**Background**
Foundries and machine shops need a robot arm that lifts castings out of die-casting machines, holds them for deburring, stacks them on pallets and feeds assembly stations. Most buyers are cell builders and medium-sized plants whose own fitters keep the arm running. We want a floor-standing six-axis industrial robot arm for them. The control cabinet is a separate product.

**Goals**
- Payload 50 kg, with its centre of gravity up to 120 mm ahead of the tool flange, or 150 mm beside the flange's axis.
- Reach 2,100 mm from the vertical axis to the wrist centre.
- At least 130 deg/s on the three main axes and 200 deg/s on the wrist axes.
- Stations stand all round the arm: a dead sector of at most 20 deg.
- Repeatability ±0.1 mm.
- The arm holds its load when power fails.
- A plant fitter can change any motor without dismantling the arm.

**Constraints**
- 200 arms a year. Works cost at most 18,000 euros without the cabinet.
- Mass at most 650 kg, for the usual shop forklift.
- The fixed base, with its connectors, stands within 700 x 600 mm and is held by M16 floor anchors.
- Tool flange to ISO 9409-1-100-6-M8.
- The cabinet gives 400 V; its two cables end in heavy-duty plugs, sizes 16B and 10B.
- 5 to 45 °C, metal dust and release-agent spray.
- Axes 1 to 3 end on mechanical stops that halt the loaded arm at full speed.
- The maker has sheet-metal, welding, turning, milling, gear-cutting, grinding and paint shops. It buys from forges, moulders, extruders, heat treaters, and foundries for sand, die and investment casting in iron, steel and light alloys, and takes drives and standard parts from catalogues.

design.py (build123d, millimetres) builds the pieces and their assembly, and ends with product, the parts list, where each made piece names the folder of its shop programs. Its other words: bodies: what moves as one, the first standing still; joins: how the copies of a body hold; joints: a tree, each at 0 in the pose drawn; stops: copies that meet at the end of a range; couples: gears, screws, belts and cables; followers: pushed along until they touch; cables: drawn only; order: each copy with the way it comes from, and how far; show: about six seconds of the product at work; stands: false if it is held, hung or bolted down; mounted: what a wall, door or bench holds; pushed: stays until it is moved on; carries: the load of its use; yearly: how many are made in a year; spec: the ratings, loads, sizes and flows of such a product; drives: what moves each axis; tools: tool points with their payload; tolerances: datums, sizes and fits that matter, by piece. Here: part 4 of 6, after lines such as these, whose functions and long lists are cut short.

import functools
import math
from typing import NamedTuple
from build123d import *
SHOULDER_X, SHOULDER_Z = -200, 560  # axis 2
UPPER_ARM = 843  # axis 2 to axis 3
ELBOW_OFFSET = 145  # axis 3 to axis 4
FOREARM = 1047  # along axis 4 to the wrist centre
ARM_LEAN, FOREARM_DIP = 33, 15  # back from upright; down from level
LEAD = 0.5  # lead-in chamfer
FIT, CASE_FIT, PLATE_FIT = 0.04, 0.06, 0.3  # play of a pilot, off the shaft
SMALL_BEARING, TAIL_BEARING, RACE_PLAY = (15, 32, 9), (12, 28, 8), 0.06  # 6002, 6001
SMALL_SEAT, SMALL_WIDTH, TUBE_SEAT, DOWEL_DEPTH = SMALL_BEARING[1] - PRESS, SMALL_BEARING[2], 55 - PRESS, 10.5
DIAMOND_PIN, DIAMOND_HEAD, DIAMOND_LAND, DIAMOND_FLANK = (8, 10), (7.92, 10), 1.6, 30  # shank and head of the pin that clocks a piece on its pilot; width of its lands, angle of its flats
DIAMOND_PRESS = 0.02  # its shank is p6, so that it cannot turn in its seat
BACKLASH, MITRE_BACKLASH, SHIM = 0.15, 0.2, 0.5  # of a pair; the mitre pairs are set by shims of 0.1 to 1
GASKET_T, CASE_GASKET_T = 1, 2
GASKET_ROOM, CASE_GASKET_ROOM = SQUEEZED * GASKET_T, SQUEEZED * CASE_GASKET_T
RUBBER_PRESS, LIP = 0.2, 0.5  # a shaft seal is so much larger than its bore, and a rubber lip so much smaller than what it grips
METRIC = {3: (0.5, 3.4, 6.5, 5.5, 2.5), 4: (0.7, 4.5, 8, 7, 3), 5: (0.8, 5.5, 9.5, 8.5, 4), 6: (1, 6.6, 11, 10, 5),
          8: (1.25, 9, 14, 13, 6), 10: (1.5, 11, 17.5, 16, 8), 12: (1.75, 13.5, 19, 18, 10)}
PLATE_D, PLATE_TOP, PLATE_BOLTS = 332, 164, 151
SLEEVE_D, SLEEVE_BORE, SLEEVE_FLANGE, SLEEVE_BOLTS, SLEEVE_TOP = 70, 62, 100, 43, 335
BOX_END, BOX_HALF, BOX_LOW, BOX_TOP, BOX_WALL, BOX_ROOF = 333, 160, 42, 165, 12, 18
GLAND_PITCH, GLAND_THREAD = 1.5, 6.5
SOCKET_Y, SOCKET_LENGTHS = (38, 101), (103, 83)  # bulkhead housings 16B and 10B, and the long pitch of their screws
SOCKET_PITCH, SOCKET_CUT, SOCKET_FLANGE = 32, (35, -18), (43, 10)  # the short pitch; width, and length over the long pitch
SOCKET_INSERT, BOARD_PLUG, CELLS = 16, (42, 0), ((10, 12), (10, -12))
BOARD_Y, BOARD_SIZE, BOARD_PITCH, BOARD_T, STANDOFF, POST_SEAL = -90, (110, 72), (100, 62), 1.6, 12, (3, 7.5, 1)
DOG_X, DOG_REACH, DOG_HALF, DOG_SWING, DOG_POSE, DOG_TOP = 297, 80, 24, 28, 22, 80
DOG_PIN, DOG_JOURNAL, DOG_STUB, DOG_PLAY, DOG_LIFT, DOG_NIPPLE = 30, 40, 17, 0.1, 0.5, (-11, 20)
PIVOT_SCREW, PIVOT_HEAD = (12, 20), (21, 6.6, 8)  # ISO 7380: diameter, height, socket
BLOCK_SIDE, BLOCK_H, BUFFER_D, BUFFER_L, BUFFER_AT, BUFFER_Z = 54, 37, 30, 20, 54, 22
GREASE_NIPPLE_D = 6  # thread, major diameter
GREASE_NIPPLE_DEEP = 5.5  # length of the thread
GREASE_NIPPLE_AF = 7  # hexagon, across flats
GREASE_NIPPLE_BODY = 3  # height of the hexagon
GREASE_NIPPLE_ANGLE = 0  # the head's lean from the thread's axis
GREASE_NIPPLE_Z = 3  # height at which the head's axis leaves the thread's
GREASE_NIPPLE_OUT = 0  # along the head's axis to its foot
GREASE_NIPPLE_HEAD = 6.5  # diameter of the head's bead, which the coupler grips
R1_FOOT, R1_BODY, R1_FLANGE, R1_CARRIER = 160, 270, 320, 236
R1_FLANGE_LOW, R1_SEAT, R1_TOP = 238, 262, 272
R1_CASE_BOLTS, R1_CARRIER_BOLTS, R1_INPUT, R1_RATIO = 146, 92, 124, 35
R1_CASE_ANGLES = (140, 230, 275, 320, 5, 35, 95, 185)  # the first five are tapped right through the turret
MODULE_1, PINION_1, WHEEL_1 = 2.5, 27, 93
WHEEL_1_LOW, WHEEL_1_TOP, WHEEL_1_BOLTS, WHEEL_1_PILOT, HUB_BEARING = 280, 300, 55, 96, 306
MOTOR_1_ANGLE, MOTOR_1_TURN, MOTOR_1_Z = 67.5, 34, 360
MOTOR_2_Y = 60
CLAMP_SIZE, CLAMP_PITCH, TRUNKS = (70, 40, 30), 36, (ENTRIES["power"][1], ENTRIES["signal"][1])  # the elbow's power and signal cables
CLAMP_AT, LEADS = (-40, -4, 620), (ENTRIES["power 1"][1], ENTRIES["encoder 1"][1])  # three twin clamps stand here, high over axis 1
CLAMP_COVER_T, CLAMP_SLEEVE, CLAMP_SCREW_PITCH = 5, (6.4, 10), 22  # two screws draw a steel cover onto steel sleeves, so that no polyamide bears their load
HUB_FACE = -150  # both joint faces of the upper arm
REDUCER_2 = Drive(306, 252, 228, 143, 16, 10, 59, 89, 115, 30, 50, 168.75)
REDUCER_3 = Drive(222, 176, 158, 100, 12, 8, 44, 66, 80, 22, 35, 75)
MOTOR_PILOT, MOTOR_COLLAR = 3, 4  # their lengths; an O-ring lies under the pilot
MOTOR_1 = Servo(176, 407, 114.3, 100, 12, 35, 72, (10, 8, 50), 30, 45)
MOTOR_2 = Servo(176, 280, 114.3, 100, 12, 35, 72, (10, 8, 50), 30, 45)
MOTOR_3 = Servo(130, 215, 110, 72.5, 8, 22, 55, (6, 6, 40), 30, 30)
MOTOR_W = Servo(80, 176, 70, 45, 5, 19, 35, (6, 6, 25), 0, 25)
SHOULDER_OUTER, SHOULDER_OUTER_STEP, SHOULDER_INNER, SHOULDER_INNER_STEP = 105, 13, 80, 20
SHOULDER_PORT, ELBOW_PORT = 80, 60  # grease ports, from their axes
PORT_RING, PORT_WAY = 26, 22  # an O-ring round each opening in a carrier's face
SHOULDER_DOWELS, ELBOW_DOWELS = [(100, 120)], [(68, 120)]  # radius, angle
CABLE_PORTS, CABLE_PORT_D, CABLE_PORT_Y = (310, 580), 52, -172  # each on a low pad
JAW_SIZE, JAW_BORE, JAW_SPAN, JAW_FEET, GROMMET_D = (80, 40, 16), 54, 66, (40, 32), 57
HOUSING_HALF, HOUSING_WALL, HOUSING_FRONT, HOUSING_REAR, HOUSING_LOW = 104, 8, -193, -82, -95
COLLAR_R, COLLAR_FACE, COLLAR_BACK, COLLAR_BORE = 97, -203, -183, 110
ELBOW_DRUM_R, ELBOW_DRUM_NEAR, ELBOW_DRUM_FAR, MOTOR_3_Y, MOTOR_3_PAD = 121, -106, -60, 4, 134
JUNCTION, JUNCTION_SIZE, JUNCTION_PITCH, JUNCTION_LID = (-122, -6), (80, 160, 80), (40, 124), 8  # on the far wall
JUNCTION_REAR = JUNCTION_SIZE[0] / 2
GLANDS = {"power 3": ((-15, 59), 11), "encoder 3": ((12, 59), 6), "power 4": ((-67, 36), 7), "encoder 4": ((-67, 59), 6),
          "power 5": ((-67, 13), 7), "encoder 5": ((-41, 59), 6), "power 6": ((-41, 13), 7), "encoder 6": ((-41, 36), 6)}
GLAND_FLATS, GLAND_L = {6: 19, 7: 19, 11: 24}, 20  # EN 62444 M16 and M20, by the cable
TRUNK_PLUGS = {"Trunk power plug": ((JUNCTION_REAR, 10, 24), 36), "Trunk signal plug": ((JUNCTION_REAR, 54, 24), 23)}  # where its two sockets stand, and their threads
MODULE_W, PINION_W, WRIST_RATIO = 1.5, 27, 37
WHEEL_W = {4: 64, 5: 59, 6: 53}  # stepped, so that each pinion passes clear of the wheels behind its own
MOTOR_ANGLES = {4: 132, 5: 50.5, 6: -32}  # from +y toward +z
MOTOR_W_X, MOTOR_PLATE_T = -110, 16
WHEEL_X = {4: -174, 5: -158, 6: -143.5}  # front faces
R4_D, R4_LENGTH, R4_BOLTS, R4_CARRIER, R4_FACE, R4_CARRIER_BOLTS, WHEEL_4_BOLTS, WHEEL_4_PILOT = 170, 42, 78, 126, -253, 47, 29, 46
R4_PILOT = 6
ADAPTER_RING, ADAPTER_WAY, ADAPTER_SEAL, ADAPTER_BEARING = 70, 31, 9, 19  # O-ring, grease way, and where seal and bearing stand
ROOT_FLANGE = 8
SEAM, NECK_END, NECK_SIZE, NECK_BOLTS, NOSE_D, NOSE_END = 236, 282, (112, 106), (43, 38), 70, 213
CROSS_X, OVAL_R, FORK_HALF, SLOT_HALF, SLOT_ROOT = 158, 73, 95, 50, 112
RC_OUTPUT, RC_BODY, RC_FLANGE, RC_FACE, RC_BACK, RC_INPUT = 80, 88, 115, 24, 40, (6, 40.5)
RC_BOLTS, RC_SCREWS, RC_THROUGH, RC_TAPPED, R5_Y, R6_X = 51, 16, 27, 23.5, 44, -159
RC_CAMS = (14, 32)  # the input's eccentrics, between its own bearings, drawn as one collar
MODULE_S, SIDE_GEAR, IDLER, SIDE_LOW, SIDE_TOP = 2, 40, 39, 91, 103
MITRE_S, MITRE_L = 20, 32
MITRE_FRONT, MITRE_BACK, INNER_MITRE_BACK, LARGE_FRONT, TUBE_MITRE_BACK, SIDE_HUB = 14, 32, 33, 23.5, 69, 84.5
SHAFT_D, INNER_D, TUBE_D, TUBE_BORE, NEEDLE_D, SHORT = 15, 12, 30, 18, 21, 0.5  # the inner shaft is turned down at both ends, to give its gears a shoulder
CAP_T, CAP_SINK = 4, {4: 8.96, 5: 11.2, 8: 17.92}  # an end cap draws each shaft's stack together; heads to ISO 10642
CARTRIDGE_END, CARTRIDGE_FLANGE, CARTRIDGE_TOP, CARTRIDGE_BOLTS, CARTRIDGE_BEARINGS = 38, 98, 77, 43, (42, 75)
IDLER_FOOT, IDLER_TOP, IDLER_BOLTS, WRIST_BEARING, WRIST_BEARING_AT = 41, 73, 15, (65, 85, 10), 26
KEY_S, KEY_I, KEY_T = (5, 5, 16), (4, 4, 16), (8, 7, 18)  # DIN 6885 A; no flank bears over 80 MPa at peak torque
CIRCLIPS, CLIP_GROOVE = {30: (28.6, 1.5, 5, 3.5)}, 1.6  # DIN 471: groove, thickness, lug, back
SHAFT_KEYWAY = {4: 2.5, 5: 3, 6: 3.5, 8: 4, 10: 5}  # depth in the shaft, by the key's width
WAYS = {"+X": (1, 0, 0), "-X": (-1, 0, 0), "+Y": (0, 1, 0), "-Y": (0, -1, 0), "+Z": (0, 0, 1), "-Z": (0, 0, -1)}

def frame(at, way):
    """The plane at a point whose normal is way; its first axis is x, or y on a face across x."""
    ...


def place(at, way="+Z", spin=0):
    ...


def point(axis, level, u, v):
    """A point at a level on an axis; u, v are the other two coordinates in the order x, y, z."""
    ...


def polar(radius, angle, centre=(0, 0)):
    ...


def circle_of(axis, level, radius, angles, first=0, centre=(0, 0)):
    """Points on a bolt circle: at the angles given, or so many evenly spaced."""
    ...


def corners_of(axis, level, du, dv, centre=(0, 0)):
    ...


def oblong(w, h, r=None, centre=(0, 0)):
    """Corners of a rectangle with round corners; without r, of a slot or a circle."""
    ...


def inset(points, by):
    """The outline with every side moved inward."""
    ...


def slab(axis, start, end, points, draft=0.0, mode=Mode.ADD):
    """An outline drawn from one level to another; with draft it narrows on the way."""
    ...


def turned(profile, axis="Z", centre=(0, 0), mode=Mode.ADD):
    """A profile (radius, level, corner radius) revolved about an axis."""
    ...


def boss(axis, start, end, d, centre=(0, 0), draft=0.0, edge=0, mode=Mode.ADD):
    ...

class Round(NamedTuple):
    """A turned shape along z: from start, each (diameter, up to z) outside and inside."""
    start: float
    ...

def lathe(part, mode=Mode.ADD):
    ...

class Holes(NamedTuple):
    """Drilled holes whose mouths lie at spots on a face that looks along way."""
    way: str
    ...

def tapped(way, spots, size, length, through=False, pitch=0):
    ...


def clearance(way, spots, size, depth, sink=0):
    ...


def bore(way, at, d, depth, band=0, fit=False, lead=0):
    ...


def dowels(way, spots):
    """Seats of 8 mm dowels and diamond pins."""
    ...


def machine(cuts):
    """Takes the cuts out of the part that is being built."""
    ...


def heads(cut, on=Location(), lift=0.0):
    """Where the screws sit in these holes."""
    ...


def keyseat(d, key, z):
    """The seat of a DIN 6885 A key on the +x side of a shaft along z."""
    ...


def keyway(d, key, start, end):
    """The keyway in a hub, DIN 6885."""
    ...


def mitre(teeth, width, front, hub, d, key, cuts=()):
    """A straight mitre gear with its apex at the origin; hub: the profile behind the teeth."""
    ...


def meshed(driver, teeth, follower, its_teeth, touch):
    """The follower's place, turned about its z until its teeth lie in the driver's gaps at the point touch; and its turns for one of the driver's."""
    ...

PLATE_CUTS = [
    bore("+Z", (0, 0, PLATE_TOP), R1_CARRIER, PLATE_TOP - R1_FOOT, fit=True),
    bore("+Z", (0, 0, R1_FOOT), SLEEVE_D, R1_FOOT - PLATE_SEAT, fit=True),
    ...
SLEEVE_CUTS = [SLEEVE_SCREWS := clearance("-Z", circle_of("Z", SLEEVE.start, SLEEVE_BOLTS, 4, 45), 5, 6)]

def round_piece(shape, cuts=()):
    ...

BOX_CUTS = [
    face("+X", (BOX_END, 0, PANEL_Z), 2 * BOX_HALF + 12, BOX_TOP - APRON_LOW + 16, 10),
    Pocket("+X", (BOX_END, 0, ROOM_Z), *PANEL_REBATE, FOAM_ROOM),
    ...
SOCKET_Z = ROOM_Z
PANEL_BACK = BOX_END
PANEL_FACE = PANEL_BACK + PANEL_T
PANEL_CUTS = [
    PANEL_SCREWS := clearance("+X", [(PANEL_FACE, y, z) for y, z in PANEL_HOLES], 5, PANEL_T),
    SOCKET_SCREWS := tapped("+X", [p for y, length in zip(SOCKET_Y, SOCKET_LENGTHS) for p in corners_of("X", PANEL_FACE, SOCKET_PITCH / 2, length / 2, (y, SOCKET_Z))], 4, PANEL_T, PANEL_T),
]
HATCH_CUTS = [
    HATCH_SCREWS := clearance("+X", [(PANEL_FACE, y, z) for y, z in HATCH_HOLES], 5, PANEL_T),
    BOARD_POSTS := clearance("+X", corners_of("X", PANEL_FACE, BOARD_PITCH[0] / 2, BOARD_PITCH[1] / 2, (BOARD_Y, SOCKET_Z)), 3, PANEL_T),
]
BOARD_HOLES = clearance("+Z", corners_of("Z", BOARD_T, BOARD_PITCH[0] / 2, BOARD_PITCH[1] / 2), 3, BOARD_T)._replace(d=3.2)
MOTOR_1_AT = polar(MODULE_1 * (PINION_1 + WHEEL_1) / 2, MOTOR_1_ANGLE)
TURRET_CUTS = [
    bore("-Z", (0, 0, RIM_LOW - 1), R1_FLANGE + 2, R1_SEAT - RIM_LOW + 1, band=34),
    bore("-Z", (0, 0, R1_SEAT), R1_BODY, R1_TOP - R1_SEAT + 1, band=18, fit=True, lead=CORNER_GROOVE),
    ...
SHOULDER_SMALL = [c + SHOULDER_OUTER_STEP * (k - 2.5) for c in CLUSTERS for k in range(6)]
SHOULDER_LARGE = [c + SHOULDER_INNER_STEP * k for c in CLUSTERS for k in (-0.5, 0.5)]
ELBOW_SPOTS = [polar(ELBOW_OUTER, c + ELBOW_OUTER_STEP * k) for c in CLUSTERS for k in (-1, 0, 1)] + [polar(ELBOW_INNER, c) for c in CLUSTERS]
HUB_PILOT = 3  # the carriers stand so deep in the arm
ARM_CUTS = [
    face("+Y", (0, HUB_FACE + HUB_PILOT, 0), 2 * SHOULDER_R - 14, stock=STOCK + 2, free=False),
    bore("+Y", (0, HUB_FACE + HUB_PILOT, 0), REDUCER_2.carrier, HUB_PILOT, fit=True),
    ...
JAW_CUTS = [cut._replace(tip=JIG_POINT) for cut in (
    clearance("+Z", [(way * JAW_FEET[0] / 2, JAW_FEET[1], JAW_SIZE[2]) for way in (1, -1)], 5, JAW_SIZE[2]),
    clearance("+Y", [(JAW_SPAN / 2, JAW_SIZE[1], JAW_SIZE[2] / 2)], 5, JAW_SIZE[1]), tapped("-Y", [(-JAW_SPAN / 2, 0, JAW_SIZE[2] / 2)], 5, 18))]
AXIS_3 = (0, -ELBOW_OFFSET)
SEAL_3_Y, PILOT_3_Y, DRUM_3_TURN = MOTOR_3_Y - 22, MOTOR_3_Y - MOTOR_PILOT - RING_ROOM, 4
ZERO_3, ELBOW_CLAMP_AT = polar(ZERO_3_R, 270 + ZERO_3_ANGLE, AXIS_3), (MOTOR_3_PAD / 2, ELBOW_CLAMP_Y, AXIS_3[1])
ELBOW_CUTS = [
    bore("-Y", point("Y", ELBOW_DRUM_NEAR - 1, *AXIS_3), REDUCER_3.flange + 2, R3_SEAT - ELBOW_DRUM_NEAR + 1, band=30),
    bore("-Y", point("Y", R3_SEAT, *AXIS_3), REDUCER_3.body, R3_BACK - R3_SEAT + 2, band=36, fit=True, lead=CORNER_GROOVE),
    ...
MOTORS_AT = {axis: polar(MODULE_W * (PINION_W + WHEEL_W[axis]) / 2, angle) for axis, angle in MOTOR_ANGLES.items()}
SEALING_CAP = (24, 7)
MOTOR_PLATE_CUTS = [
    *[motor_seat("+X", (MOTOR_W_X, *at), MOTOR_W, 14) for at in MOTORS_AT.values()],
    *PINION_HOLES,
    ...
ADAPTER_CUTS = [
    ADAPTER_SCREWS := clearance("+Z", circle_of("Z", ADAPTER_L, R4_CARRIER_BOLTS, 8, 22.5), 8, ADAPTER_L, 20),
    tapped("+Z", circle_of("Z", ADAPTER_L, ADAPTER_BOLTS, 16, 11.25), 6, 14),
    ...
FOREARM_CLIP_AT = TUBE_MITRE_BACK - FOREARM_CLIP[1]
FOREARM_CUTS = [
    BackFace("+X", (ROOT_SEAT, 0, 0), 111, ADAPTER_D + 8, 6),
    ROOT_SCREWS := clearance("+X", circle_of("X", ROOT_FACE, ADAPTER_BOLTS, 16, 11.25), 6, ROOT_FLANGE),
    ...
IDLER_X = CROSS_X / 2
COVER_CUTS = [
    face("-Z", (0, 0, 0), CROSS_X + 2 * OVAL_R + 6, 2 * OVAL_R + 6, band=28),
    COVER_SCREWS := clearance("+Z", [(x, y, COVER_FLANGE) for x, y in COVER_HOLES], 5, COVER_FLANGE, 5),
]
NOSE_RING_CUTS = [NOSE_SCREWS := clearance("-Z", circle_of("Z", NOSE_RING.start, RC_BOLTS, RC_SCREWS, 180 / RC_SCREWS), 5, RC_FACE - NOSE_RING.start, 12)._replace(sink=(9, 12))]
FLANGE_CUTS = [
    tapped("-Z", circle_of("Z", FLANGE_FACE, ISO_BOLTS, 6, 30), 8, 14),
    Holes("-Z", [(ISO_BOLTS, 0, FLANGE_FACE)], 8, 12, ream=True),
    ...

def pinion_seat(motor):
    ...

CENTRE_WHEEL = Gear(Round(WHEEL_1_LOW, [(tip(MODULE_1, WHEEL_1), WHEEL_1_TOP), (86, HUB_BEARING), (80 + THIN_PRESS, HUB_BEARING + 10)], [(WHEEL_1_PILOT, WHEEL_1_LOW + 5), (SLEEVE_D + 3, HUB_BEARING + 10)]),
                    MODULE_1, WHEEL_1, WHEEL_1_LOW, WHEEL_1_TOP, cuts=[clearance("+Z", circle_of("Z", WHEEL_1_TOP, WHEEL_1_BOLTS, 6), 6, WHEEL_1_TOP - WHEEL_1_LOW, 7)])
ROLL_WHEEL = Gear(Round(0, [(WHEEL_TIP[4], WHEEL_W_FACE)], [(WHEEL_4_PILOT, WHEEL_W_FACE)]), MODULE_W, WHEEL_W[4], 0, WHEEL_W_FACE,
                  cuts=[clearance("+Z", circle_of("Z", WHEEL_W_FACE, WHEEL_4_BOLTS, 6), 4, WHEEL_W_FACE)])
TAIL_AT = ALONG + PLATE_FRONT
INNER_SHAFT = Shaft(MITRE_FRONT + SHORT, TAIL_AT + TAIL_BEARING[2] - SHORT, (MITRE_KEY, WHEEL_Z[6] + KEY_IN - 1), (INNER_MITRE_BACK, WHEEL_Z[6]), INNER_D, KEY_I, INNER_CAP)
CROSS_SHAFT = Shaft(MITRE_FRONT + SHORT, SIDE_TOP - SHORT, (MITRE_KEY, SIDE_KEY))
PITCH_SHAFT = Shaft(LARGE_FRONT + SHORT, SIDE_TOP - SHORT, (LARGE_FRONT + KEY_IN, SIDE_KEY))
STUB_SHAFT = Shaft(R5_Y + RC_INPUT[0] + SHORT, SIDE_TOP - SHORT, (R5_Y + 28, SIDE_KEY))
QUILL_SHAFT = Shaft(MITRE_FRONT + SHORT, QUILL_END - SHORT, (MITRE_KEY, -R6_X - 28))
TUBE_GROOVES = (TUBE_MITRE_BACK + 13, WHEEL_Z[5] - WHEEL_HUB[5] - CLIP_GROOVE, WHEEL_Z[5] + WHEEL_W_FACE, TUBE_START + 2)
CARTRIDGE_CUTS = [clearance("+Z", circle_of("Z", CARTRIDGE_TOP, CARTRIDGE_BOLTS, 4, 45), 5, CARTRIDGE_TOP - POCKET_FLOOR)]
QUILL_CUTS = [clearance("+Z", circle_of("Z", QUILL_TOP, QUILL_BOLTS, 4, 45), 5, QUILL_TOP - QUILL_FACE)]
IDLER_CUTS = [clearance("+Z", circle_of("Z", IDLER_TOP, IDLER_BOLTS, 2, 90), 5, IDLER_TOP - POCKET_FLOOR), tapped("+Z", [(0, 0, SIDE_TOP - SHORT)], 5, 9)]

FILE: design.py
def make_tube_mitre():
    """It stands between its bearing and a circlip, which lies in a recess of its face; its hub is stepped down where it turns inside the forearm's circlip."""
    hub = [(27, 36), (25, 36), (25, FOREARM_CLIP_AT - 1.5), (20.5, FOREARM_CLIP_AT - 1.5), (20.5, TUBE_MITRE_BACK - SHIM)]
    return mitre(MITRE_L, 11, LARGE_FRONT + 2, hub, TUBE_D, KEY_T, [bore("-Z", (0, 0, LARGE_FRONT), 41, TUBE_GROOVES[3] + CLIP_GROOVE - LARGE_FRONT)])


# A servo's flange lies on z = 0, its shaft points to -z and its sockets to +y.
def servo_flange(motor):
    return round(0.11 * motor.frame)


def servo_rooms(motor):
    """Diameter, and where rotor, brake and encoder begin and end."""
    return round(0.56 * motor.frame), [round(f * motor.length) for f in (0.14, 0.62, 0.68, 0.8, 0.86, 0.95)]


def servo_sockets(motor):
    """Power with brake, then encoder: z of each."""
    return (motor.length - 58, motor.length - 22) if motor.plug else (motor.length - 78, motor.length - 18)


def servo_screws(motor):
    return clearance("+Z", circle_of("Z", servo_flange(motor), motor.bolts, 4, 45), motor.screw, servo_flange(motor))


def servo_threads(motor):
    half = motor.frame / 2
    return [{"male": True, "d": 23, "pitch": 1, "from": [0, half + 14, z], "to": [0, half + 4, z]} for z in servo_sockets(motor) if motor.plug]


PLUG_L, FLAT_TONGUE, FLAT_PLUG = 34, (14, 10), (22, 16, 9)


def servo_housing(motor):
    half, (room, z), play = motor.frame / 2, servo_rooms(motor), motor.shaft / 2 + 0.03
    body = motor.length if motor.plug else motor.length - 7
    with BuildPart() as housing:
        with BuildSketch():
            Rectangle(motor.frame, motor.frame)
            with GridLocations(motor.frame, motor.frame, 2, 2):
                Circle((0.273 if motor.plug else 0.21) * motor.frame, mode=Mode.SUBTRACT)
            if not motor.plug:
                with GridLocations(30, motor.frame, 2, 2):
                    Rectangle(4, 3, mode=Mode.SUBTRACT)  # grooves of the extruded frame
        extrude(amount=body)
        fillet(housing.edges().group_by(Axis.Z)[-1], 2 if motor.plug else 0.6)
        slab("Z", 0, servo_flange(motor), oblong(motor.frame, motor.frame, 0.07 * motor.frame))
        boss("Z", 0, -MOTOR_PILOT, motor.pilot - FIT)
        if not motor.plug:
            boss("Z", body, motor.length, 0.85 * motor.frame, edge=3)
        for at in servo_sockets(motor):
            if motor.plug:
                slab("Y", half - 1, half + 4, oblong(32, 32, 3, (0, at)))
                boss("Y", half + 4, half + 14, 23, (0, at))
            else:
                slab("Y", half - 5, half + 1, oblong(*FLAT_TONGUE, 2, (0, at)), mode=Mode.SUBTRACT)
        neck = motor.collar / 2 + 0.03
        turned([(0, -MOTOR_PILOT), (neck, -MOTOR_PILOT), (neck, z[0] - 2), (room / 2, z[0] - 2), (room / 2, z[1] + 2), (play, z[1] + 2), (play, z[2]), (room / 2, z[2]),
                (room / 2, z[5]), (0, z[5])], mode=Mode.SUBTRACT)
        machine([servo_screws(motor)])
    return housing.part


def rotor_cuts(motor):
    size = {35: 8, 22: 6, 19: 5}[motor.shaft]
    return [keyseat(motor.shaft, motor.key, key_z(motor)), tapped("-Z", [(0, 0, -motor.reach)], size, 16)]


def key_z(motor):
    return 4 + motor.key[2] / 2 - motor.reach


def servo_rotor(motor):
    room, z = servo_rooms(motor)
    return round_piece(Round(-motor.reach, [(motor.shaft, -MOTOR_COLLAR), (motor.collar, z[0]), (room - 1.5, z[1]), (motor.shaft, z[3] + 1), (8, z[5] - 3)]), rotor_cuts(motor))


def servo_brake(motor):
    room, z = servo_rooms(motor)
    return round_piece(Round(z[2], [(room, z[3])], [(motor.shaft + 0.2, z[3])]))


def servo_encoder(motor):
    room, z = servo_rooms(motor)
    return round_piece(Round(z[4], [(min(room - 4, 48), z[5])], [(8.2, z[5])]))


def make_round_plug(thread=23):
    """A circular plug with its coupling nut, on z = 0."""
    r = thread / 2
    with BuildPart() as plug:
        turned([(r, -10), (r + 2.5, -10), (r + 2.5, 6), (r + 1, 6), (r + 1, 26), (r - 1.5, 26), (r - 1.5, PLUG_L), (0, PLUG_L), (0, 0), (r, 0)])
    return plug.part


def make_flat_plug():
    """The low plug of a wrist motor; its cable leaves along x."""
    with BuildPart() as plug:
        slab("Z", 0, FLAT_PLUG[2], oblong(*FLAT_PLUG[:2], 3))
        fillet(plug.edges().group_by(Axis.Z)[-1], 1)
        slab("Z", 0, -4.5, oblong(*FLAT_TONGUE, 2))
    return plug.part


def case_screws(drive):
    return clearance("-Z", circle_of("Z", drive.face, drive.bolts, drive.count), drive.screw, drive.seat - drive.face, drive.screw + 1)


def reducer_case(drive):
    return round_piece(Round(HUB_PILOT + 1.5, [(drive.body - FIT, drive.face), (drive.flange, drive.seat), (drive.body - FIT, drive.back)], [(drive.carrier + FIT, drive.back)]),
                       [case_screws(drive), Holes("-Z", circle_of("Z", drive.face, drive.bolts, (-drive.dowel,)), 6.5, drive.seat - drive.face, True),
                        Holes("+Z", circle_of("Z", drive.seat, drive.bolts, (-drive.dowel,)), 8, DOWEL_DEPTH, True)])


def carrier_holes(drive, grease, pins):
    """The grease way through a carrier, and its dowel holes."""
    return [Holes("-Z", [(grease, 0, 0)], PORT_WAY, drive.back, True), dowels("-Z", [(*polar(r, -angle), 0) for r, angle in pins])]


CARRIER_2_CUTS = [tapped("-Z", circle_of("Z", 0, SHOULDER_OUTER, SHOULDER_SMALL), 8, 18), tapped("-Z", circle_of("Z", 0, SHOULDER_INNER, SHOULDER_LARGE), 12, 24),
                  *carrier_holes(REDUCER_2, SHOULDER_PORT, SHOULDER_DOWELS)]
CARRIER_3_CUTS = [tapped("-Z", [(*p, 0) for p in ELBOW_SPOTS], 10, 18), *carrier_holes(REDUCER_3, ELBOW_PORT, ELBOW_DOWELS)]


def reducer_carrier(drive, cuts):
    return round_piece(Round(0, [(drive.carrier - FIT, drive.back)], [(PORT_WAY, 14), (drive.stem + 2, drive.back - 14), (drive.sleeve + 4, drive.back)]), cuts)


INPUT_SCREWS = {REDUCER_2: (8, 90), REDUCER_3: (6, 80)}


def input_end(drive, motor):
    return -motor.reach - INPUT_SCREWS[drive][1] + 12


def reducer_input(drive, motor):
    """The input gear on the motor's shaft; its teeth are part of the unit."""
    with BuildPart() as gear:
        lathe(Round(input_end(drive, motor), [(drive.stem, -motor.reach - 6), (drive.sleeve, -10)], [(METRIC[INPUT_SCREWS[drive][0]][1], -motor.reach), (motor.shaft, -10)]))
        keyway(motor.shaft, motor.key, -motor.reach, -10)
    return gear.part


R1_CASE_CUTS = [clearance("-Z", circle_of("Z", R1_FLANGE_LOW, R1_CASE_BOLTS, R1_CASE_ANGLES), 12, R1_SEAT - R1_FLANGE_LOW)]
R1_CARRIER_CUTS = [tapped("-Z", circle_of("Z", R1_FOOT, R1_CARRIER_BOLTS, 12, 15), 12, 24)]
R1_INPUT_CUTS = [tapped("+Z", circle_of("Z", WHEEL_1_LOW, WHEEL_1_BOLTS, 6), 6, 14)]
R1_SHAPES = (Round(PLATE_TOP + 3, [(R1_BODY, R1_FLANGE_LOW), (R1_FLANGE, R1_SEAT), (R1_BODY - FIT, R1_TOP)], [(R1_CARRIER + FIT, R1_TOP)]),
             Round(R1_FOOT, [(R1_CARRIER - FIT, R1_TOP)], [(SLEEVE_D + 4, R1_TOP - 42), (R1_INPUT + 0.06, R1_TOP)]),
             Round(R1_TOP - 41.9, [(R1_INPUT, WHEEL_1_LOW), (WHEEL_1_PILOT - FIT, WHEEL_1_LOW + 4)], [(SLEEVE_D + 4, WHEEL_1_LOW + 4)]))
# reducer 4's z runs along the elbow's x
R4_FRONT = COLLAR_FACE - R4_LENGTH
R4_CASE_CUTS = [clearance("-Z", circle_of("Z", R4_FRONT, R4_BOLTS, 12), 6, R4_LENGTH)]
R4_CARRIER_CUTS = [tapped("-Z", circle_of("Z", R4_FACE, R4_CARRIER_BOLTS, 8, 22.5), 8, 16)]
R4_INPUT_CUTS = [tapped("+Z", circle_of("Z", WHEEL_X[4], WHEEL_4_BOLTS, 6), 4, 12)]
R4_SHAPES = (Round(R4_FRONT, [(R4_D, COLLAR_FACE), (COLLAR_BORE - FIT, COLLAR_FACE + R4_PILOT)], [(R4_CARRIER + FIT, COLLAR_FACE - 5), (70, COLLAR_FACE + R4_PILOT)]),
             Round(R4_FACE, [(R4_CARRIER - FIT, COLLAR_FACE - 5.1)], [(36, R4_FACE + 18), (72.06, COLLAR_FACE - 5.1)]),
             Round(R4_FACE + 18.1, [(72, COLLAR_FACE - 5.1), (68, WHEEL_X[4]), (WHEEL_4_PILOT - FIT, WHEEL_X[4] + 4)], [(34, WHEEL_X[4] + 4)]))
RC_CASE_CUTS = [clearance("+Z", circle_of("Z", RC_BACK, RC_BOLTS, RC_SCREWS, 180 / RC_SCREWS), 5, RC_BACK - RC_FACE, 2)]
R5_CARRIER_CUTS = [clearance("+Z", circle_of("Z", RC_BACK, RC_THROUGH, 10), 8, RC_BACK, 8.5)]
R6_CARRIER_CUTS = [tapped("-Z", circle_of("Z", 0, RC_TAPPED, 8, 22.5), 8, 16)]
RC_SHAPES = (Round(5, [(RC_BODY - FIT, RC_FACE), (RC_FLANGE - FIT, RC_BACK)], [(74 + FIT, RC_BACK)]),
             Round(0, [(RC_OUTPUT - FIT, 4.9), (74 - FIT, RC_BACK)], [(25.06, RC_CAMS[0] - 0.3), (29.06, RC_CAMS[1] + 0.3), (25.06, RC_BACK)]),
             Round(RC_INPUT[0], [(25, RC_CAMS[0]), (29, RC_CAMS[1]), (25, RC_INPUT[1])], [(SHAFT_D, RC_INPUT[1])]))


def make_compact_input():
    with BuildPart() as sleeve:
        lathe(RC_SHAPES[2])
        keyway(SHAFT_D, KEY_S, *RC_INPUT)
    return sleeve.part


# ================================================================ standard parts
@functools.cache
def make_screw(size, length):
    """ISO 4762."""
    head, socket = METRIC[size][3:]
    with BuildPart() as screw:
        turned([(0, -length), (size / 2 - 0.6, -length), (size / 2, 0.6 - length), (size / 2, 0), (head / 2, 0), (head / 2, 0.9 * size), (head / 2 - 0.1 * size, size), (0, size)])
        with BuildSketch(Plane.XY.offset(size)):
            RegularPolygon(socket / 2, 6, major_radius=False)
        extrude(amount=-0.55 * size, mode=Mode.SUBTRACT)
    return screw.part


def make_screw_plug(size, length, socket):
    """DIN 906."""
    with BuildPart() as screw:
        turned([(0, -length), (size / 2 - 0.6, -length), (size / 2, 0.6 - length), (size / 2, 0), (0, 0)])
        with BuildSketch():
            RegularPolygon(socket / 2, 6, major_radius=False)
        extrude(amount=-0.45 * length, mode=Mode.SUBTRACT)
    return screw.part


def make_end_screw(cap):
    """ISO 10642."""
    r, head = cap.screw / 2, CAP_SINK[cap.screw] / 2
    with BuildPart() as screw:
        turned([(0, -cap.length), (r - 0.5, -cap.length), (r, 0.5 - cap.length), (r, r - head), (head, 0), (0, 0)])
        with BuildSketch():
            RegularPolygon({4: 2.5, 5: 3, 8: 5}[cap.screw] / 2, 6, major_radius=False)
        extrude(amount=-0.44 * cap.screw, mode=Mode.SUBTRACT)
    return screw.part


def make_pivot_screw():
    """ISO 7380."""
    (size, length), (head, height, socket) = PIVOT_SCREW, PIVOT_HEAD
    with BuildPart() as screw:
        turned([(0, -length), (size / 2 - 0.6, -length), (size / 2, 0.6 - length), (size / 2, 0), (head / 2, 0), (head / 2, height, height - 1.2), (0, height)])
        with BuildSketch(Plane.XY.offset(height)):
            RegularPolygon(socket / 2, 6, major_radius=False)
        extrude(amount=-0.6 * height, mode=Mode.SUBTRACT)
    return screw.part


def make_grease_nipple_nipple():
    lean = math.radians(GREASE_NIPPLE_ANGLE)
    along = (math.sin(lean), 0, math.cos(lean))
    with BuildPart() as nipple:
        Cylinder(GREASE_NIPPLE_D / 2, GREASE_NIPPLE_DEEP, align=(Align.CENTER, Align.CENTER, Align.MAX))
        chamfer(nipple.edges().group_by(Axis.Z)[0], 0.6)
        with BuildSketch():
            RegularPolygon(GREASE_NIPPLE_AF / 2, 6, major_radius=False, rotation=30)  # a flat faces +x
        extrude(amount=GREASE_NIPPLE_BODY)
        with BuildSketch(Plane(origin=(0, 0, GREASE_NIPPLE_Z), x_dir=(along[2], 0, -along[0]), z_dir=(0, -1, 0))):  # half the head
            f = GREASE_NIPPLE_OUT
            Polygon((0, 0), (3, 0), (3, f), (2.45, f + 1.4), (2.45, f + 2.8), (GREASE_NIPPLE_HEAD / 2, f + 3.8), (GREASE_NIPPLE_HEAD / 2, f + 4.9), (1.6, f + 7.5), (0, f + 7.5), align=None)
        revolve(axis=Axis((0, 0, GREASE_NIPPLE_Z), along))
        with Locations(Plane(origin=(0, 0, GREASE_NIPPLE_Z), x_dir=(along[2], 0, -along[0]), z_dir=along).offset(GREASE_NIPPLE_OUT + 7.5)):
            Cylinder(1, 1, mode=Mode.SUBTRACT)
            with Locations((0, 0, -0.9)):
                Sphere(0.9)  # the ball that closes it
        with Locations((0, 0, -GREASE_NIPPLE_DEEP)):
            Cylinder(1.25, GREASE_NIPPLE_DEEP + GREASE_NIPPLE_Z, align=(Align.CENTER, Align.CENTER, Align.MIN), mode=Mode.SUBTRACT)
    return nipple.part


def make_gland(cable, thread, flats, height):
    """Body, seal and dome nut as tightened, on z = 0; they are drawn as one"""
    with BuildPart() as gland:
        turned([(0, -GLAND_THREAD), (thread / 2, -GLAND_THREAD), (thread / 2, 0), (flats / 2 - 1, 0), (flats / 2 - 1, height, 3), (0, height)])
        for start, length in ((0, 0.25 * height), (0.4 * height, 0.35 * height)):
            with BuildSketch(Plane.XY.offset(start)):
                RegularPolygon(flats / 2, 6, major_radius=False)
            extrude(amount=length)
        boss("Z", -GLAND_THREAD, height, cable, mode=Mode.SUBTRACT)
    return gland.part


def make_ring(bore_d, d, width, lead=0.3):
    return round_piece(Round(0, [(d, width)], [(bore_d, width)] if bore_d else [], lead))


def bearing_rings(bore_d, d, width):
    """Inner ring with its race, and outer ring with the balls, which are drawn as one collar"""
    land, race, low, high = bore_d + 0.38 * (d - bore_d), bore_d + 0.24 * (d - bore_d), 0.3 * width, 0.7 * width
    return (round_piece(Round(0, [(land, low - RACE_PLAY), (race, high + RACE_PLAY), (land, width)], [(bore_d, width)], 0.3)),
            round_piece(Round(0, [(d, width)], [(land + RACE_PLAY, low), (race + RACE_PLAY, high), (land + RACE_PLAY, width)], 0.3)))


def make_seal(d, outside, width, dust=False):
    """DIN 3760 A, or AS with its dust lip: the air side on z = 0."""
    r, h = (d - LIP) / 2, (outside + RUBBER_PRESS - d + LIP) / 2
    ring = [(0.93, 0), (1, 0.1), (1, 0.9), (0.93, 1), (0.76, 1), (0.72, 0.95), (0.72, 0.28)]
    lip = [(0.3, 0.28), (0.25, 0.42), (0.36, 0.6), (0.36, 0.88), (0.23, 0.95), (0, 0.72), (0.205, 0.28)] + [(0.02, 0.12), (0.06, 0.03)] * dust + [(0.22, 0)]
    with BuildPart() as seal:
        turned([(r + a * h, b * width) for a, b in ring] + [(r + a * width, b * width) for a, b in lip])
    return seal.part


def make_sealing_cap():
    """A rubber-covered steel cup, its bottom on z = 0."""
    r, width = (SEALING_CAP[0] + RUBBER_PRESS) / 2, SEALING_CAP[1]
    with BuildPart() as cap:
        turned([(0, 0), (r, 0, 0.5), (r, width - 0.7), (r - 0.4, width), (r - 2, width), (r - 2, 2, 1), (0, 2)])
    return cap.part


def make_o_ring(d, cord):
    with BuildPart() as ring:
        Torus((d + cord) / 2, cord / 2)
    return ring.part


def make_circlip(d):
    groove, thickness, lug, back = CIRCLIPS[d]
    with BuildPart() as clip:
        with BuildSketch():
            with Locations((0.2 * back, 0)):
                Circle(groove / 2 + 0.8 * back)
            with Locations((-groove / 2, 0)):
                Rectangle(2 * lug, 2.4 * lug)
            Circle(groove / 2 + lug, mode=Mode.INTERSECT)
            Circle(groove / 2, mode=Mode.SUBTRACT)
            with Locations((-groove / 2, 0)):
                Rectangle(3 * lug, 0.7 * lug, mode=Mode.SUBTRACT)
        extrude(amount=thickness)
    return clip.part


def make_bore_circlip(groove, thickness, lug, back):
    with BuildPart() as clip:
        with BuildSketch():
            Circle(groove / 2)
            with Locations((-0.2 * back, 0)):
                Circle(groove / 2 - 0.8 * back, mode=Mode.SUBTRACT)
            with Locations((-groove / 2, 0)):
                Rectangle(2 * lug, 3.2 * lug)
                Rectangle(3 * lug, 1.5 * lug, mode=Mode.SUBTRACT)
            Circle(groove / 2, mode=Mode.INTERSECT)
        extrude(amount=thickness)
    return clip.part


def make_key(key):
    """DIN 6885 A, along z, its back on x = 0."""
    with BuildPart() as piece:
        slab("X", 0, key[1], oblong(key[0], key[2]))
    return piece.part


def make_diamond_pin():
    """Its head bears on two lands along y, and is ground away along x."""
    shoulder, end, land = DIAMOND_PIN[1], DIAMOND_PIN[1] + DIAMOND_HEAD[1], DIAMOND_LAND / 2
    slope = math.tan(math.radians(DIAMOND_FLANK))
    ridge = land + slope * math.sqrt((DIAMOND_HEAD[0] / 2) ** 2 - land ** 2)
    with BuildPart() as pin:
        lathe(Round(0, [(DIAMOND_PIN[0] + DIAMOND_PRESS, shoulder), (DIAMOND_HEAD[0], end)], lead=0.8))
        for way in (1, -1):
            flats = [(0, -ridge / slope), (way * ridge, 0), (0, ridge / slope)]
            slab("Z", shoulder, end, [*flats, (way * DIAMOND_PIN[0], 0)], mode=Mode.SUBTRACT)
    return pin.part


def make_buffer():
    with BuildPart() as buffer:
        turned([(0, -12), (4, -12), (4, 0), (BUFFER_D / 2, 0), (BUFFER_D / 2, BUFFER_L, 1.5), (0, BUFFER_L)])
    return buffer.part

def make_standoff():
    with BuildPart() as post:
        with BuildSketch():
            RegularPolygon(2.75, 6, major_radius=False)
            Circle(1.5, mode=Mode.SUBTRACT)
        extrude(amount=STANDOFF)
    return post.part


def socket_holes(length):
    return clearance("+Z", corners_of("Z", 4, SOCKET_PITCH / 2, length / 2), 4, 4)


def make_socket(length):
    """A heavy-duty bulkhead housing with its insert; the panel's face is z = 0."""
    w, h = SOCKET_CUT[0], length + SOCKET_CUT[1]
    with BuildPart() as socket:
        slab("Z", GASKET_ROOM, 4, oblong(SOCKET_FLANGE[0], length + SOCKET_FLANGE[1], 4))
        slab("Z", 4, 27, oblong(w + 6, h + 6, 5))
        slab("Z", GASKET_ROOM, -SOCKET_INSERT, oblong(w - 2, h - 2, 3))
        slab("Z", 27, 14, oblong(w - 4, h - 6, 3), mode=Mode.SUBTRACT)
        machine([socket_holes(length)])
    return socket.part


def make_socket_gasket(length):
    with BuildPart() as gasket:
        slab("Z", 0, GASKET_T, oblong(SOCKET_FLANGE[0], length + SOCKET_FLANGE[1], 4))
        slab("Z", 0, GASKET_T, oblong(SOCKET_CUT[0], length + SOCKET_CUT[1], 2), mode=Mode.SUBTRACT)
        machine([socket_holes(length)])
    return gasket.part


CLAMP_HOLES = clearance("+Z", [(0, way * CLAMP_SCREW_PITCH / 2, CLAMP_COVER_T) for way in (1, -1)], 6, CLAMP_COVER_T)


def make_twin_clamp(cables):
    """One half. Both cables run along y, the sleeves between them; the bores have bell mouths, and grip when the halves meet."""
    (width, length, height), half = CLAMP_SIZE, CLAMP_SIZE[1] / 2
    with BuildPart() as clamp:
        slab("Z", 0, height / 2, oblong(width, length, 3))
        for way, d in zip((-1, 1), cables):
            r = (d - LIP) / 2
            turned([(0, -half), (r + 2, -half), (r, 4 - half, 4), (r, half - 4, 4), (r + 2, half), (0, half)], "Y", (way * CLAMP_PITCH / 2, height / 2), Mode.SUBTRACT)
        machine([Holes("+Z", [(x, y, height / 2) for x, y, _ in CLAMP_HOLES.spots], CLAMP_SLEEVE[1] + 0.2, height / 2, True)])
    return clamp.part


def make_clamp_cover():
    with BuildPart() as cover:
        slab("Z", 0, CLAMP_COVER_T, oblong(*CLAMP_SIZE[:2], 3))
        machine([CLAMP_HOLES])
    return cover.part


def make_edge_bush():
    """It lines a mouth of the cable sleeve, which lies on z = 0."""
    r = (SLEEVE_BORE + FIT) / 2
    with BuildPart() as bush:
        turned([(r - 1.5, -16), (r - LEAD, -16), (r, -15), (r, 0), (r + 3, 0), (r + 3, 4, 1), (r - 1.5, 4, 3)])
    return bush.part


GROMMET_HOLES = (10, -13)


def make_grommet():
    """It is a little larger than the jaws that squeeze it; its slits are left out"""
    with BuildPart() as grommet:
        lathe(Round(0, [(GROMMET_D, JAW_SIZE[2])], lead=1))
        for v, d in zip(GROMMET_HOLES, TRUNKS):
            boss("Z", 0, JAW_SIZE[2], d - LIP, (0, v), mode=Mode.SUBTRACT)
    return grommet.part


def make_earth_lug():
    with BuildPart() as lug:
        boss("Z", 0, 1, 12)
        slab("Z", 0, 1, oblong(10, 5, 0, (8, 0)))
        boss("X", 11, 24, 6.5, (0, 3.25))
        boss("Z", 0, 1, 6.4, mode=Mode.SUBTRACT)
    return lug.part


JUNCTION_HOLES = clearance("+Z", corners_of("Z", JUNCTION_SIZE[2], JUNCTION_PITCH[0] / 2, JUNCTION_PITCH[1] / 2), 5, JUNCTION_SIZE[2], JUNCTION_SIZE[2] - 4)


def make_junction_box():
    """The leads of motors 3 to 6 are crimped straight into its two sockets; its inside is left solid"""
    with BuildPart() as box:
        slab("Z", 0, JUNCTION_SIZE[2] - JUNCTION_LID, oblong(*JUNCTION_SIZE[:2], 6))
        slab("Z", JUNCTION_SIZE[2] - JUNCTION_LID, JUNCTION_SIZE[2], inset(oblong(*JUNCTION_SIZE[:2], 6), 0.5))
        fillet(box.edges().group_by(Axis.Z)[-1], 3)
        for at, d in GLANDS.values():
            with BuildSketch(frame((JUNCTION_REAR, *at), "+X")):
                RegularPolygon(GLAND_FLATS[d] / 2, 6, major_radius=False)
            extrude(amount=GLAND_L - 5)
            boss("X", JUNCTION_REAR, JUNCTION_REAR + GLAND_L, GLAND_FLATS[d] - 2, at, edge=2)
        for (x, *centre), thread in TRUNK_PLUGS.values():
            slab("X", x, x + 4, oblong(thread + 9, thread + 9, 3, centre))
            boss("X", x + 4, x + 14, thread, centre)
        machine([JUNCTION_HOLES])
    return box.part


# ================================================================ where everything stands
HERE = Location()
AT_SHOULDER = Pos(SHOULDER_X, 0, SHOULDER_Z)
AT_ARM = AT_SHOULDER * Rot(0, ARM_LEAN - 90, 0)
AT_ELBOW = Pos((AT_ARM * Pos(UPPER_ARM, 0, 0)).position) * Rot(0, -FOREARM_DIP, 0) * Pos(0, 0, ELBOW_OFFSET)
AT_WRIST = AT_ELBOW * Pos(-FOREARM, 0, 0)
FLIP = Rot(180, 0, 0)


def up(at, z):
    return at * Pos(0, 0, z)


def spot(at, *p):
    return tuple(round(v, 4) for v in (at * Pos(*p)).position)


def heading(at, *way):
    return tuple(round(v, 6) for v in (at * Pos(*way)).position - at.position)


AT_DOG = Pos(DOG_X, 0, BOX_TOP)
AT_SWUNG_DOG = up(AT_DOG, DOG_LIFT) * Rot(0, 0, -DOG_POSE)
AT_BOARD = place((PANEL_BACK - STANDOFF, BOARD_Y, SOCKET_Z), "-X")
AT_SOCKETS = [place((PANEL_FACE, y, SOCKET_Z), "+X") for y in SOCKET_Y]
AT_JUNCTION = AT_ELBOW * place(point("Y", HOUSING_HALF, *JUNCTION), "+Y")
# on the turret for motor 2, the trunks and motor 1; on the elbow for the trunks
CLAMPS = [("turret", up(place(CLAMP_AT, "+X"), k * CLAMP_SIZE[2])) for k in range(3)] + [("elbow", AT_ELBOW * place(ELBOW_CLAMP_AT, "+X", 180))]
CLAMP_HALVES = [[(body, at), (body, up(at, CLAMP_SIZE[2]) * FLIP)] for body, at in CLAMPS]
CLAMP_COVERS = [(body, up(at, CLAMP_SIZE[2])) for body, at in CLAMPS[2:]]
AT_STOPS = [("turret", place(STOP_2_SEAT.at, STOP_2_SEAT.way)), ("upper arm", AT_ARM * place(STOP_3_SEAT.at, STOP_3_SEAT.way))]
AT_TRUNK_PLUGS = [up(AT_JUNCTION * place(at, "+X"), 14) for at, _ in TRUNK_PLUGS.values()]
AT_GROMMETS = [AT_ARM * place((x, CABLE_PORT_Y, 0), "+Y") for x in CABLE_PORTS]
AT_JAWS = [at * Rot(0, 0, way * 90) for at in AT_GROMMETS for way in (1, -1)]
AT_EARTH = heads(EARTH_STUD)[0]
AT_CASE_2, AT_CARRIER_2 = AT_SHOULDER * place((0, HUB_FACE, 0), "+Y"), AT_ARM * place((0, HUB_FACE, 0), "+Y")
AT_CASE_3, AT_CARRIER_3 = AT_ELBOW * place(point("Y", HUB_FACE, *AXIS_3), "+Y", -DRUM_3_TURN), AT_ARM * place((UPPER_ARM, HUB_FACE, 0), "+Y")
AT_R4, AT_ADAPTER = AT_ELBOW * place((0, 0, 0), "+X"), AT_ELBOW * place((R4_FACE, 0, 0), "-X", 180)
AT_R5, AT_R6 = AT_WRIST * place((0, R5_Y, 0), "+Y"), AT_WRIST * place((R6_X, 0, 0), "+X")
AT_COVERS = [AT_WRIST * place((IDLER_X, WAYS[way][1] * FORK_HALF, 0), way) for way in ("+Y", "-Y")]
AT_MOTOR = {1: place((*MOTOR_1_AT, MOTOR_1_Z), "+Z", MOTOR_1_TURN + 180), 2: AT_SHOULDER * place((0, MOTOR_2_Y, 0), "+Y"),
            3: AT_ELBOW * place(point("Y", MOTOR_3_Y, *AXIS_3), "+Y", 180),
            **{axis: AT_ELBOW * place((MOTOR_W_X, *at), "+X", -90 * (axis == 6)) for axis, at in MOTORS_AT.items()}}
SERVOS = {1: MOTOR_1, 2: MOTOR_2, 3: MOTOR_3, 4: MOTOR_W, 5: MOTOR_W, 6: MOTOR_W}

# Each shaft is turned until its teeth lie in the gaps of its neighbour's.
AT_ROTOR, TURNS = dict(AT_MOTOR), {}
AT_ROTOR[1], TURNS["rotor 1"] = meshed(HERE, WHEEL_1, AT_MOTOR[1], PINION_1, (*polar(MODULE_1 * WHEEL_1 / 2, MOTOR_1_ANGLE), 0))
for axis, angle in MOTOR_ANGLES.items():
    AT_ROTOR[axis], TURNS[f"rotor {axis}"] = meshed(AT_R4, WHEEL_W[axis], AT_MOTOR[axis], PINION_W, spot(AT_R4, *polar(MODULE_W * WHEEL_W[axis] / 2, angle), 0))
AT_LONG = AT_WRIST * place((CROSS_X, 0, 0), "+X")


def side_train(way, teeth):
    """Cross shaft, idler and last gear of one cheek, with the turns of each for one of the shaft before it."""
    r, side = MODULE_S * teeth / 2, WAYS[way][1]
    cross = meshed(AT_LONG, teeth, AT_WRIST * place((CROSS_X, 0, 0), way), teeth, spot(AT_WRIST, CROSS_X + r, side * r, 0))
    idler = meshed(cross[0], SIDE_GEAR, AT_WRIST * place((IDLER_X, 0, 0), way), IDLER, spot(AT_WRIST, CROSS_X - MODULE_S * SIDE_GEAR / 2, 0, 0))
    last = meshed(idler[0], IDLER, AT_WRIST * place((0, 0, 0), way), SIDE_GEAR, spot(AT_WRIST, MODULE_S * SIDE_GEAR / 2, 0, 0))
    return cross, idler, last


(AT_CROSS_5, TURNS["cross 5"]), (AT_IDLER_5, TURNS["idler 5"]), (AT_INPUT_5, TURNS["input 5"]) = side_train("+Y", MITRE_L)
(AT_CROSS_6, TURNS["cross 6"]), (AT_IDLER_6, TURNS["idler 6"]), (AT_RELAY, TURNS["relay 6"]) = side_train("-Y", MITRE_S)
AT_QUILL, TURNS["input 6"] = meshed(AT_RELAY, MITRE_S, AT_WRIST * place((0, 0, 0), "-X"), MITRE_S, spot(AT_WRIST, -MITRE_S, -MITRE_S, 0))
AT_CARTRIDGES = [AT_WRIST * place((x, 0, 0), way) for x, way in ((CROSS_X, "+Y"), (CROSS_X, "-Y"), (0, "-Y"))]
AT_IDLER_PINS = [AT_WRIST * place((IDLER_X, 0, 0), way) for way in ("+Y", "-Y")]
CROSSES = [("cross 5", AT_CROSS_5), ("cross 6", AT_CROSS_6), ("relay 6", AT_RELAY)]
SMALL_MITRES = [*CROSSES[1:], ("input 6", AT_QUILL)]
AT_QUILL_CARTRIDGE = AT_WRIST * place((0, 0, 0), "-X")
IDLERS = [("idler 5", AT_IDLER_5), ("idler 6", AT_IDLER_6)]
AT_PINIONS = {axis: up(AT_ROTOR[axis], -MOTOR_COLLAR) * FLIP for axis in (1, *MOTOR_ANGLES)}
PINION_ENDS = [(f"rotor {axis}", up(at, pinion_seat(SERVOS[axis]))) for axis, at in AT_PINIONS.items()]
SHAFTS = [("cross 5", AT_CROSS_5, PITCH_SHAFT), ("cross 6", AT_CROSS_6, CROSS_SHAFT), ("relay 6", AT_RELAY, CROSS_SHAFT),
          ("input 5", AT_INPUT_5, STUB_SHAFT), ("input 6", AT_QUILL, QUILL_SHAFT)]
SHAFT_ENDS = [(body, end) for body, at, shaft in SHAFTS for end in (up(at, shaft.start - SHORT) * FLIP, up(at, shaft.end + SHORT))] + [("forearm", up(at, SIDE_TOP)) for at in AT_IDLER_PINS]
INNER_ENDS = [("inner shaft", up(AT_LONG, INNER_SHAFT.start - SHORT) * FLIP), ("inner shaft", up(AT_LONG, INNER_SHAFT.end + SHORT))]
TAIL_CAPS = [("elbow", at) for at in heads(TAIL_THREADS, AT_ELBOW)]
# the body of the outer ring, the body of the inner ring, the place
SMALL_BEARINGS = ([("forearm", body, up(at, z)) for body, at in CROSSES for z in CARTRIDGE_BEARINGS] + [(body, "forearm", up(at, SIDE_TOP - SMALL_WIDTH)) for body, at in IDLERS]
                  + [("wrist", "input 6", up(AT_QUILL, CARTRIDGE_BEARINGS[0]))])
TUBE_BEARINGS = [("forearm", "tube shaft", up(AT_LONG, TUBE_MITRE_BACK)), ("forearm", "tube shaft", up(AT_ADAPTER, ADAPTER_BEARING))]
# Sealed bearings only keep the grease rooms apart; toward the air each room has a lip seal or a cap.
BEARINGS = {"Small bearing": (SMALL_BEARING, "deep groove ball bearing 6002, 15 x 32 x 9, sealed", 30, SMALL_BEARINGS),
            "Tail bearing": (TAIL_BEARING, "BEARING 6001", 21, [("elbow", "inner shaft", up(AT_LONG, TAIL_AT))]),
            "Tube bearing": ((30, 55, 13), "deep groove ball bearing 6006, 30 x 55 x 13, sealed", 116, TUBE_BEARINGS),
            "Hub bearing": ((80, 100, 10), "thin section bearing 80 x 100 x 10, radial, clearance C3, 15 kN", 152, [("turret", "input 1", up(HERE, HUB_BEARING))]),
            "Wrist bearing": (WRIST_BEARING, "thin section bearing 65 x 85 x 10, radial, clearance C4, 12 kN", 128, [("wrist", "forearm", up(AT_CARTRIDGES[2], WRIST_BEARING_AT))])}


def on(body, *places):
    return [(body, at) for at in places]


def keyed(at, d, key, z):
    return at * Pos(d / 2 - SHAFT_KEYWAY[key[0]], 0, z)


def motor_key(axis):
    return f"rotor {axis}", keyed(AT_ROTOR[axis], SERVOS[axis].shaft, SERVOS[axis].key, key_z(SERVOS[axis]))


def carrier_of(axis):
    return "turret" if axis < 3 else "elbow"


def plug_places(axis):
    return [AT_MOTOR[axis] * place((0, SERVOS[axis].frame / 2 + 14 * bool(SERVOS[axis].plug), z), "+Y") for z in servo_sockets(SERVOS[axis])]


# name: thread, length, and (body, place) of each copy. Cap screws are class 12.9, torqued on threadlocker;
# in aluminium and mild steel only as class 8.8 (M5 6 N m, M6 10 N m, M8 25 N m).
SCREWS = {
    "Plate screw": (10, 30, on("base", *heads(PLATE_SCREWS))),
    "Sleeve screw": (5, 12, on("base", *heads(SLEEVE_SCREWS))),
    "Carrier screw": (12, 35, on("base", *heads(CARRIER_1_SCREWS))),
    "Box screw": (12, 35, on("base", *heads(BOX_BOLTS))),
    "Panel screw": (5, 12, on("base", *heads(PANEL_SCREWS), *heads(HATCH_SCREWS))),
    "Socket screw": (4, 8, on("base", *[p for at, length in zip(AT_SOCKETS, SOCKET_LENGTHS) for p in heads(socket_holes(length), at)])),
    "Post screw": (3, 10, on("base", *heads(BOARD_POSTS, HERE, POST_SEAL[2]))),
    "Board screw": (3, 6, on("base", *heads(BOARD_HOLES, AT_BOARD))),
    "Turret screw": (12, 45, on("turret", *heads(R1_CASE_CUTS[0]))),
    "Centre wheel screw": (6, 25, on("input 1", *heads(CENTRE_WHEEL.cuts[0]))),
    "Clamp screw": (6, 110, on("turret", *heads(CLAMP_HOLES, CLAMP_COVERS[0][1]))),
    "Elbow clamp screw": (6, 45, on("elbow", *heads(CLAMP_HOLES, CLAMP_COVERS[1][1]))),
    "Jaw screw": (5, 55, on("upper arm", *[p for at in AT_JAWS for p in heads(JAW_CUTS[1], at)])),
    "Port screw": (5, 22, on("upper arm", *[p for at in AT_JAWS for p in heads(JAW_CUTS[0], at)])),
    "Earth screw": (6, 10, on("base", up(AT_EARTH, 1))),
    "Large motor screw": (12, 35, on("turret", *heads(servo_screws(MOTOR_1), AT_MOTOR[1]), *heads(servo_screws(MOTOR_2), AT_MOTOR[2]))),
    "Drum screw": (10, 35, on("turret", *heads(case_screws(REDUCER_2), AT_CASE_2))),
    "Shoulder input screw": (*INPUT_SCREWS[REDUCER_2], on("rotor 2", up(AT_ROTOR[2], input_end(REDUCER_2, MOTOR_2)) * FLIP)),
    "Shoulder screw": (8, 50, on("upper arm", *heads(SHOULDER_SCREWS, AT_ARM))),
    "Shoulder bolt": (12, 50, on("upper arm", *heads(SHOULDER_BOLTS, AT_ARM))),
    "Elbow screw": (10, 45, on("upper arm", *heads(ELBOW_SCREWS, AT_ARM))),
    "Elbow drum screw": (8, 25, on("elbow", *heads(case_screws(REDUCER_3), AT_CASE_3))),
    "Elbow input screw": (*INPUT_SCREWS[REDUCER_3], on("rotor 3", up(AT_ROTOR[3], input_end(REDUCER_3, MOTOR_3)) * FLIP)),
    "Elbow motor screw": (8, 25, on("elbow", *heads(servo_screws(MOTOR_3), AT_MOTOR[3]))),
    "Junction screw": (5, 12, on("elbow", *heads(JUNCTION_HOLES, AT_JUNCTION))),
    "Case screw": (6, 25, on("elbow", *heads(CASE_SCREWS, AT_ELBOW))),
    "Motor plate screw": (6, 25, on("elbow", *heads(MOTOR_PLATE_SCREWS, AT_ELBOW))),
    "Wrist motor screw": (5, 16, on("elbow", *[p for axis in MOTOR_ANGLES for p in heads(servo_screws(MOTOR_W), AT_MOTOR[axis])])),
    "Collar screw": (6, 50, on("elbow", *heads(R4_CASE_CUTS[0], AT_R4))),
    "Roll wheel screw": (4, 20, on("input 4", *heads(ROLL_WHEEL.cuts[0], up(AT_R4, WHEEL_X[4])))),
    "Adapter screw": (8, 30, on("forearm", *heads(ADAPTER_SCREWS, AT_ADAPTER))),
    "Root screw": (6, 20, on("forearm", *[at * Pos(0, 0, -ROOT_FLANGE) * FLIP for at in heads(ROOT_SCREWS, AT_WRIST)])),
    "Neck screw": (10, 65, on("forearm", *[at * Pos(0, 0, SEAM - NECK_END) * FLIP for at in heads(NECK_SCREWS, AT_WRIST)])),
    "Cartridge screw": (5, 20, on("forearm", *[p for at in AT_CARTRIDGES for p in heads(CARTRIDGE_CUTS[0], at)])),
    "Idler screw": (5, 16, on("forearm", *[p for at in AT_IDLER_PINS for p in heads(IDLER_CUTS[0], at)])),
    "Cheek screw": (5, 25, on("forearm", *heads(RC_CASE_CUTS[0], AT_R5))),
    "Cover screw": (5, 14, on("forearm", *[p for at in AT_COVERS for p in heads(COVER_SCREWS, up(at, GASKET_ROOM))])),
    "Wrist screw": (8, 50, on("wrist", *heads(R5_CARRIER_CUTS[0], AT_R5))),
    "Quill screw": (5, 16, on("wrist", *heads(QUILL_CUTS[0], AT_QUILL_CARTRIDGE))),
    "Nose screw": (5, 40, on("wrist", *heads(NOSE_SCREWS, AT_R6))),
    "Flange screw": (8, 25, on("flange", *heads(FLANGE_SCREWS, AT_R6))),
}
ROUND_PLUGS, FLAT_PLUGS = ("Power plug", "Encoder plug"), ("Flat power plug", "Flat encoder plug")
MOTOR_NAMES = {"Turret motor": (1,), "Shoulder motor": (2,), "Elbow motor": (3,), "Wrist motor": (4, 5, 6)}
